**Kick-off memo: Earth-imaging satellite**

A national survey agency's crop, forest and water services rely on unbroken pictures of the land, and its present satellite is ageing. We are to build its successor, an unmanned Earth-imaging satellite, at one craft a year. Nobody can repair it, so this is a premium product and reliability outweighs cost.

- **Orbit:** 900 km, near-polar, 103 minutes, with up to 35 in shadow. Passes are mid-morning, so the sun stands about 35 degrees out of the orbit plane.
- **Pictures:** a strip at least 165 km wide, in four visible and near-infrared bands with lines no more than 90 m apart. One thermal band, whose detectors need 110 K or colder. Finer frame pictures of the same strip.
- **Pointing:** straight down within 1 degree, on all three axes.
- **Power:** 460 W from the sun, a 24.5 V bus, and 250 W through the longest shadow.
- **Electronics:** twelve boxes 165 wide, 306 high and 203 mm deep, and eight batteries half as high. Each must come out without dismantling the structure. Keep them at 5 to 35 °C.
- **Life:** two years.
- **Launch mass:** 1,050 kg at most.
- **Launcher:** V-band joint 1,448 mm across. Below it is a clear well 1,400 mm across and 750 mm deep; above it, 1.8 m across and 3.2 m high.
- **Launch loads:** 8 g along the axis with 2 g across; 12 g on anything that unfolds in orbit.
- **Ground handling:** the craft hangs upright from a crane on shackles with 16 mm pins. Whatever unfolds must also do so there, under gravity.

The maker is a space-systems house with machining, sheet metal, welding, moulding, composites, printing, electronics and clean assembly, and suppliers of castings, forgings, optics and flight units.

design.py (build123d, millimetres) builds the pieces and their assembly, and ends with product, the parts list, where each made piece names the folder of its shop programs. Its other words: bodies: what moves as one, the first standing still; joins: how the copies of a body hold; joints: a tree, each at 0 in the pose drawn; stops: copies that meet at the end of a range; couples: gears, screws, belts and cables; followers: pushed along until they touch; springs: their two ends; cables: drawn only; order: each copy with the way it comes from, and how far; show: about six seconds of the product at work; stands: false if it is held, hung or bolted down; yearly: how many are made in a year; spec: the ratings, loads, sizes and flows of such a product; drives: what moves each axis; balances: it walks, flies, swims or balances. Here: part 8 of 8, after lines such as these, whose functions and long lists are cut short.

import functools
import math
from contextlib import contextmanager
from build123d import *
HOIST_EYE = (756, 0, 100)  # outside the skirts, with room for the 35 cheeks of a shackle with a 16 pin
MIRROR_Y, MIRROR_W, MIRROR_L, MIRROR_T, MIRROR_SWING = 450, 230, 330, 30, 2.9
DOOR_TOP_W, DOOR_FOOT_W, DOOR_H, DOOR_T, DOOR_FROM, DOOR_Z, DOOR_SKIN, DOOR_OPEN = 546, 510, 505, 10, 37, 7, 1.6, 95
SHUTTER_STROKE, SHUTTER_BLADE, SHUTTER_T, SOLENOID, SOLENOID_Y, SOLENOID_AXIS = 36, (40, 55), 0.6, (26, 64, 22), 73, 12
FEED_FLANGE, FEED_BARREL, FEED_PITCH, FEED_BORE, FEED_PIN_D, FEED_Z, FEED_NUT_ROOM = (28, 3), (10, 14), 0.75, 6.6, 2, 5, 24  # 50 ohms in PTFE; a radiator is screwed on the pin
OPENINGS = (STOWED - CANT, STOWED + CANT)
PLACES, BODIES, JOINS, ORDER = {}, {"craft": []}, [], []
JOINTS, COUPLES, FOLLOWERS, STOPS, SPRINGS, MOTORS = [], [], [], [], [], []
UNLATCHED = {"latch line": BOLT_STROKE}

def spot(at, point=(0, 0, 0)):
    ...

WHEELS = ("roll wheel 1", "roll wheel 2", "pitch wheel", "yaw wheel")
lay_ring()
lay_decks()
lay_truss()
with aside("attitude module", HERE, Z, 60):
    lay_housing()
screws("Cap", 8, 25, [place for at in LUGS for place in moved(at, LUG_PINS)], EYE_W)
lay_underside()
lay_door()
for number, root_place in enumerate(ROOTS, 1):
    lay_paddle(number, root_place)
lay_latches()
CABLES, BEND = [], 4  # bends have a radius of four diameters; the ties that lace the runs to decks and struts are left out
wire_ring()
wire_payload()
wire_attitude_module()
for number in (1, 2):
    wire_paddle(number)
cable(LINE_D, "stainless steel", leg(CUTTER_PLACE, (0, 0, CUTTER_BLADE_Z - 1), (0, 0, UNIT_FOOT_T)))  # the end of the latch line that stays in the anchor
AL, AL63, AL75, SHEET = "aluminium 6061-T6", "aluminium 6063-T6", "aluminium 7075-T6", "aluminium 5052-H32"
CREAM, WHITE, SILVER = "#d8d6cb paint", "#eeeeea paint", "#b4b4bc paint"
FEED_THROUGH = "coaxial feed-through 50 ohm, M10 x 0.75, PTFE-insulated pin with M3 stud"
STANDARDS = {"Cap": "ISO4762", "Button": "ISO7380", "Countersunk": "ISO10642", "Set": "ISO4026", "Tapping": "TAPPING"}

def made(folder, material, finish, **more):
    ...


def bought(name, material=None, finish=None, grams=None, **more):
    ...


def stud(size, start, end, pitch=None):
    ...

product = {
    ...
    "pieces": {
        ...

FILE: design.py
        "Wideband dish": made("wideband_dish", "brass C260", "#8a6d28 gold"),
        "Feed socket": bought(FEED_THROUGH, "brass", "#5a4318 gold", 20, threads=stud(FEED_BARREL[0], [0, 0, 0], [0, 0, -FEED_BARREL[1]], FEED_PITCH)),
        "Feed insulator": bought(FEED_THROUGH, "PTFE", "white plastic", 1.3),
        "Feed pin": bought(FEED_THROUGH, "brass", "gold", 0.9, threads=stud(3, [0, 0, FEED_Z], [0, 0, FEED_Z + 6])),
        "Dish feed": made("dish_feed", "brass C360", "#5a4318 gold"),
        "Dish post": made("dish_post", AL, WHITE),
        "Dish post end": made("dish_post_end", AL, WHITE),
        "Antenna mount": made("antenna_mount", AL, WHITE),
        "Antenna mount end": made("antenna_mount_end", AL, WHITE),
        "Diplexer": bought("S-band diplexer", "aluminium case", "polished aluminium", 450),
        "Disc antenna cup": made("disc_antenna_cup", AL, "polished aluminium"),
        "Backing disc": made("backing_disc", SHEET, "#1d2a1c paint"),
        "Disc radiator": made("disc_radiator", "brass C360", "brass"),
        "Radome disc": made("radome_disc", "acetal (POM)", "#dcdfd4 plastic"),
        "Antenna dome": made("antenna_dome", SHEET, "#cfcdc4 polished aluminium"),
        "Dome feed": made("dome_feed", "brass C360", "#6a5638 brass"),
        "Relay post": made("relay_post", AL, "aluminium"),
        "Relay pedestal": made("relay_pedestal", AL, "aluminium"),
        "Relay boot": made("relay_boot", "PA12", "#b9b6b0 paint"),
        "Relay ground plate": made("relay_ground_plate", SHEET, "#c4c2c2 paint"),
        "Relay mast": made("relay_mast", "PA12", "#a89a92 paint"),
        "Short dipole": made("short_dipole", "brass C360", "#bfae8e brass"),
        "Long dipole": made("long_dipole", "brass C360", "#7a6660 brass"),
        **{name: bought(f"{STANDARDS[name.split()[0]]} {name.split()[2]}") for name in PLACES if " screw " in name},
        **{name: bought(f"nylon grommet sleeve {name.split()[1]}", "PA6", "white plastic", 1) for name in PLACES if name.startswith("Grommet")},
    },
    "bodies": BODIES,
    "joins": JOINS,
    "joints": JOINTS,
    "stops": STOPS,
    "couples": COUPLES,
    "followers": FOLLOWERS,
    "springs": SPRINGS,
    "drives": MOTORS,
    # Rails. Array: two paddles, 275 W each, tacked wires > diode strip > terminal blocks > hollow shaft > slip ring > truss > ring loom.
    #   From the last terminal block on, two terminals, two cores and two slip rings share each pole.
    #   Battery bus: eight modules, 28 V, 36 Ah, charged from the array. Main bus: 24.5 V, 24 A, from twelve regulator cards of 2 A,
    #   whose channels are trimmed to 25.2 V and share the load through 0.68 ohm each.
    #   Logic: 5 V, 0.05 A, made on each drive card. There is no stop button: the switching units' latching relays cut each load by command.
    # Drive cards 1 and 2 (end walls; "bus" plug from the attitude control unit; 3 A fuse; seven H-bridges, each limited to 1.4 A):
    #   paddle stepper and its encoder > "stepper"; roll wheel and its Hall sensors > "wheel A"; yaw or pitch wheel > "wheel B";
    #   fold motor, its encoder and the plunger's switch > slip ring > "motor"; shaft potentiometer > "pot".
    # Drive card 3 (scanner; "bus" plug from the multiplexer): shutter wheel, its encoder and index > "stepper"; mirror torquer > "wheel A"; lamp > "wheel B";
    #   door motor, its encoder and end switch > "motor"; scan monitor > "monitor", whose pulse times the wheel and goes on to the multiplexer.
    # Shutter solenoids > camera heads > camera electronics. Gyro, bolometers, gas jets and the housing's heater > attitude control unit.
    # Thrusters, tank heaters, cutter, release nuts, sun sensor, attitude sensor and separation switch > ring loom > switching units. No axis has a brake.
    "cables": CABLES,
    "order": ORDER,
    "show": [
        {"move": UNLATCHED, "seconds": 0.3},
        {"move": {"fold 1": OPENINGS[0], "fold 2": OPENINGS[1]}, "seconds": 2},
        {"move": {"cooler door": DOOR_OPEN, "paddle 1": 40, "paddle 2": -40, **{name: 75 for name in BODIES if name.startswith("louver")}}, "seconds": 1.5},
        {"move": {"paddle 1": 110, "paddle 2": -110, "scan mirror": MIRROR_SWING, "shutter wheel": 180, "opening blade 1": SHUTTER_STROKE, "opening blade 2": SHUTTER_STROKE,
                  **{name: 360 for name in WHEELS}}, "seconds": 1.5, "steady": True},
        {"move": {"paddle 1": 180, "paddle 2": -180, "scan mirror": -MIRROR_SWING, "shutter wheel": 360, "closing blade 1": SHUTTER_STROKE, "closing blade 2": SHUTTER_STROKE,
                  **{name: 720 for name in WHEELS}}, "seconds": 1.5, "steady": True},
    ],
    "stands": False,  # on the ground it hangs by its three lugs or sits on the launcher rim
    "balances": True,  # in orbit
    "spec": {
        "grams": 953000, "volts": 24.5, "watts": 460,
        "loads": [{"on": f"Hoist lug-{k}", "newtons": 3120, "way": [0, 0, 1], "at": spot(at, HOIST_EYE)} for k, at in enumerate(PLACES["Hoist lug"], 1)],
    },
}
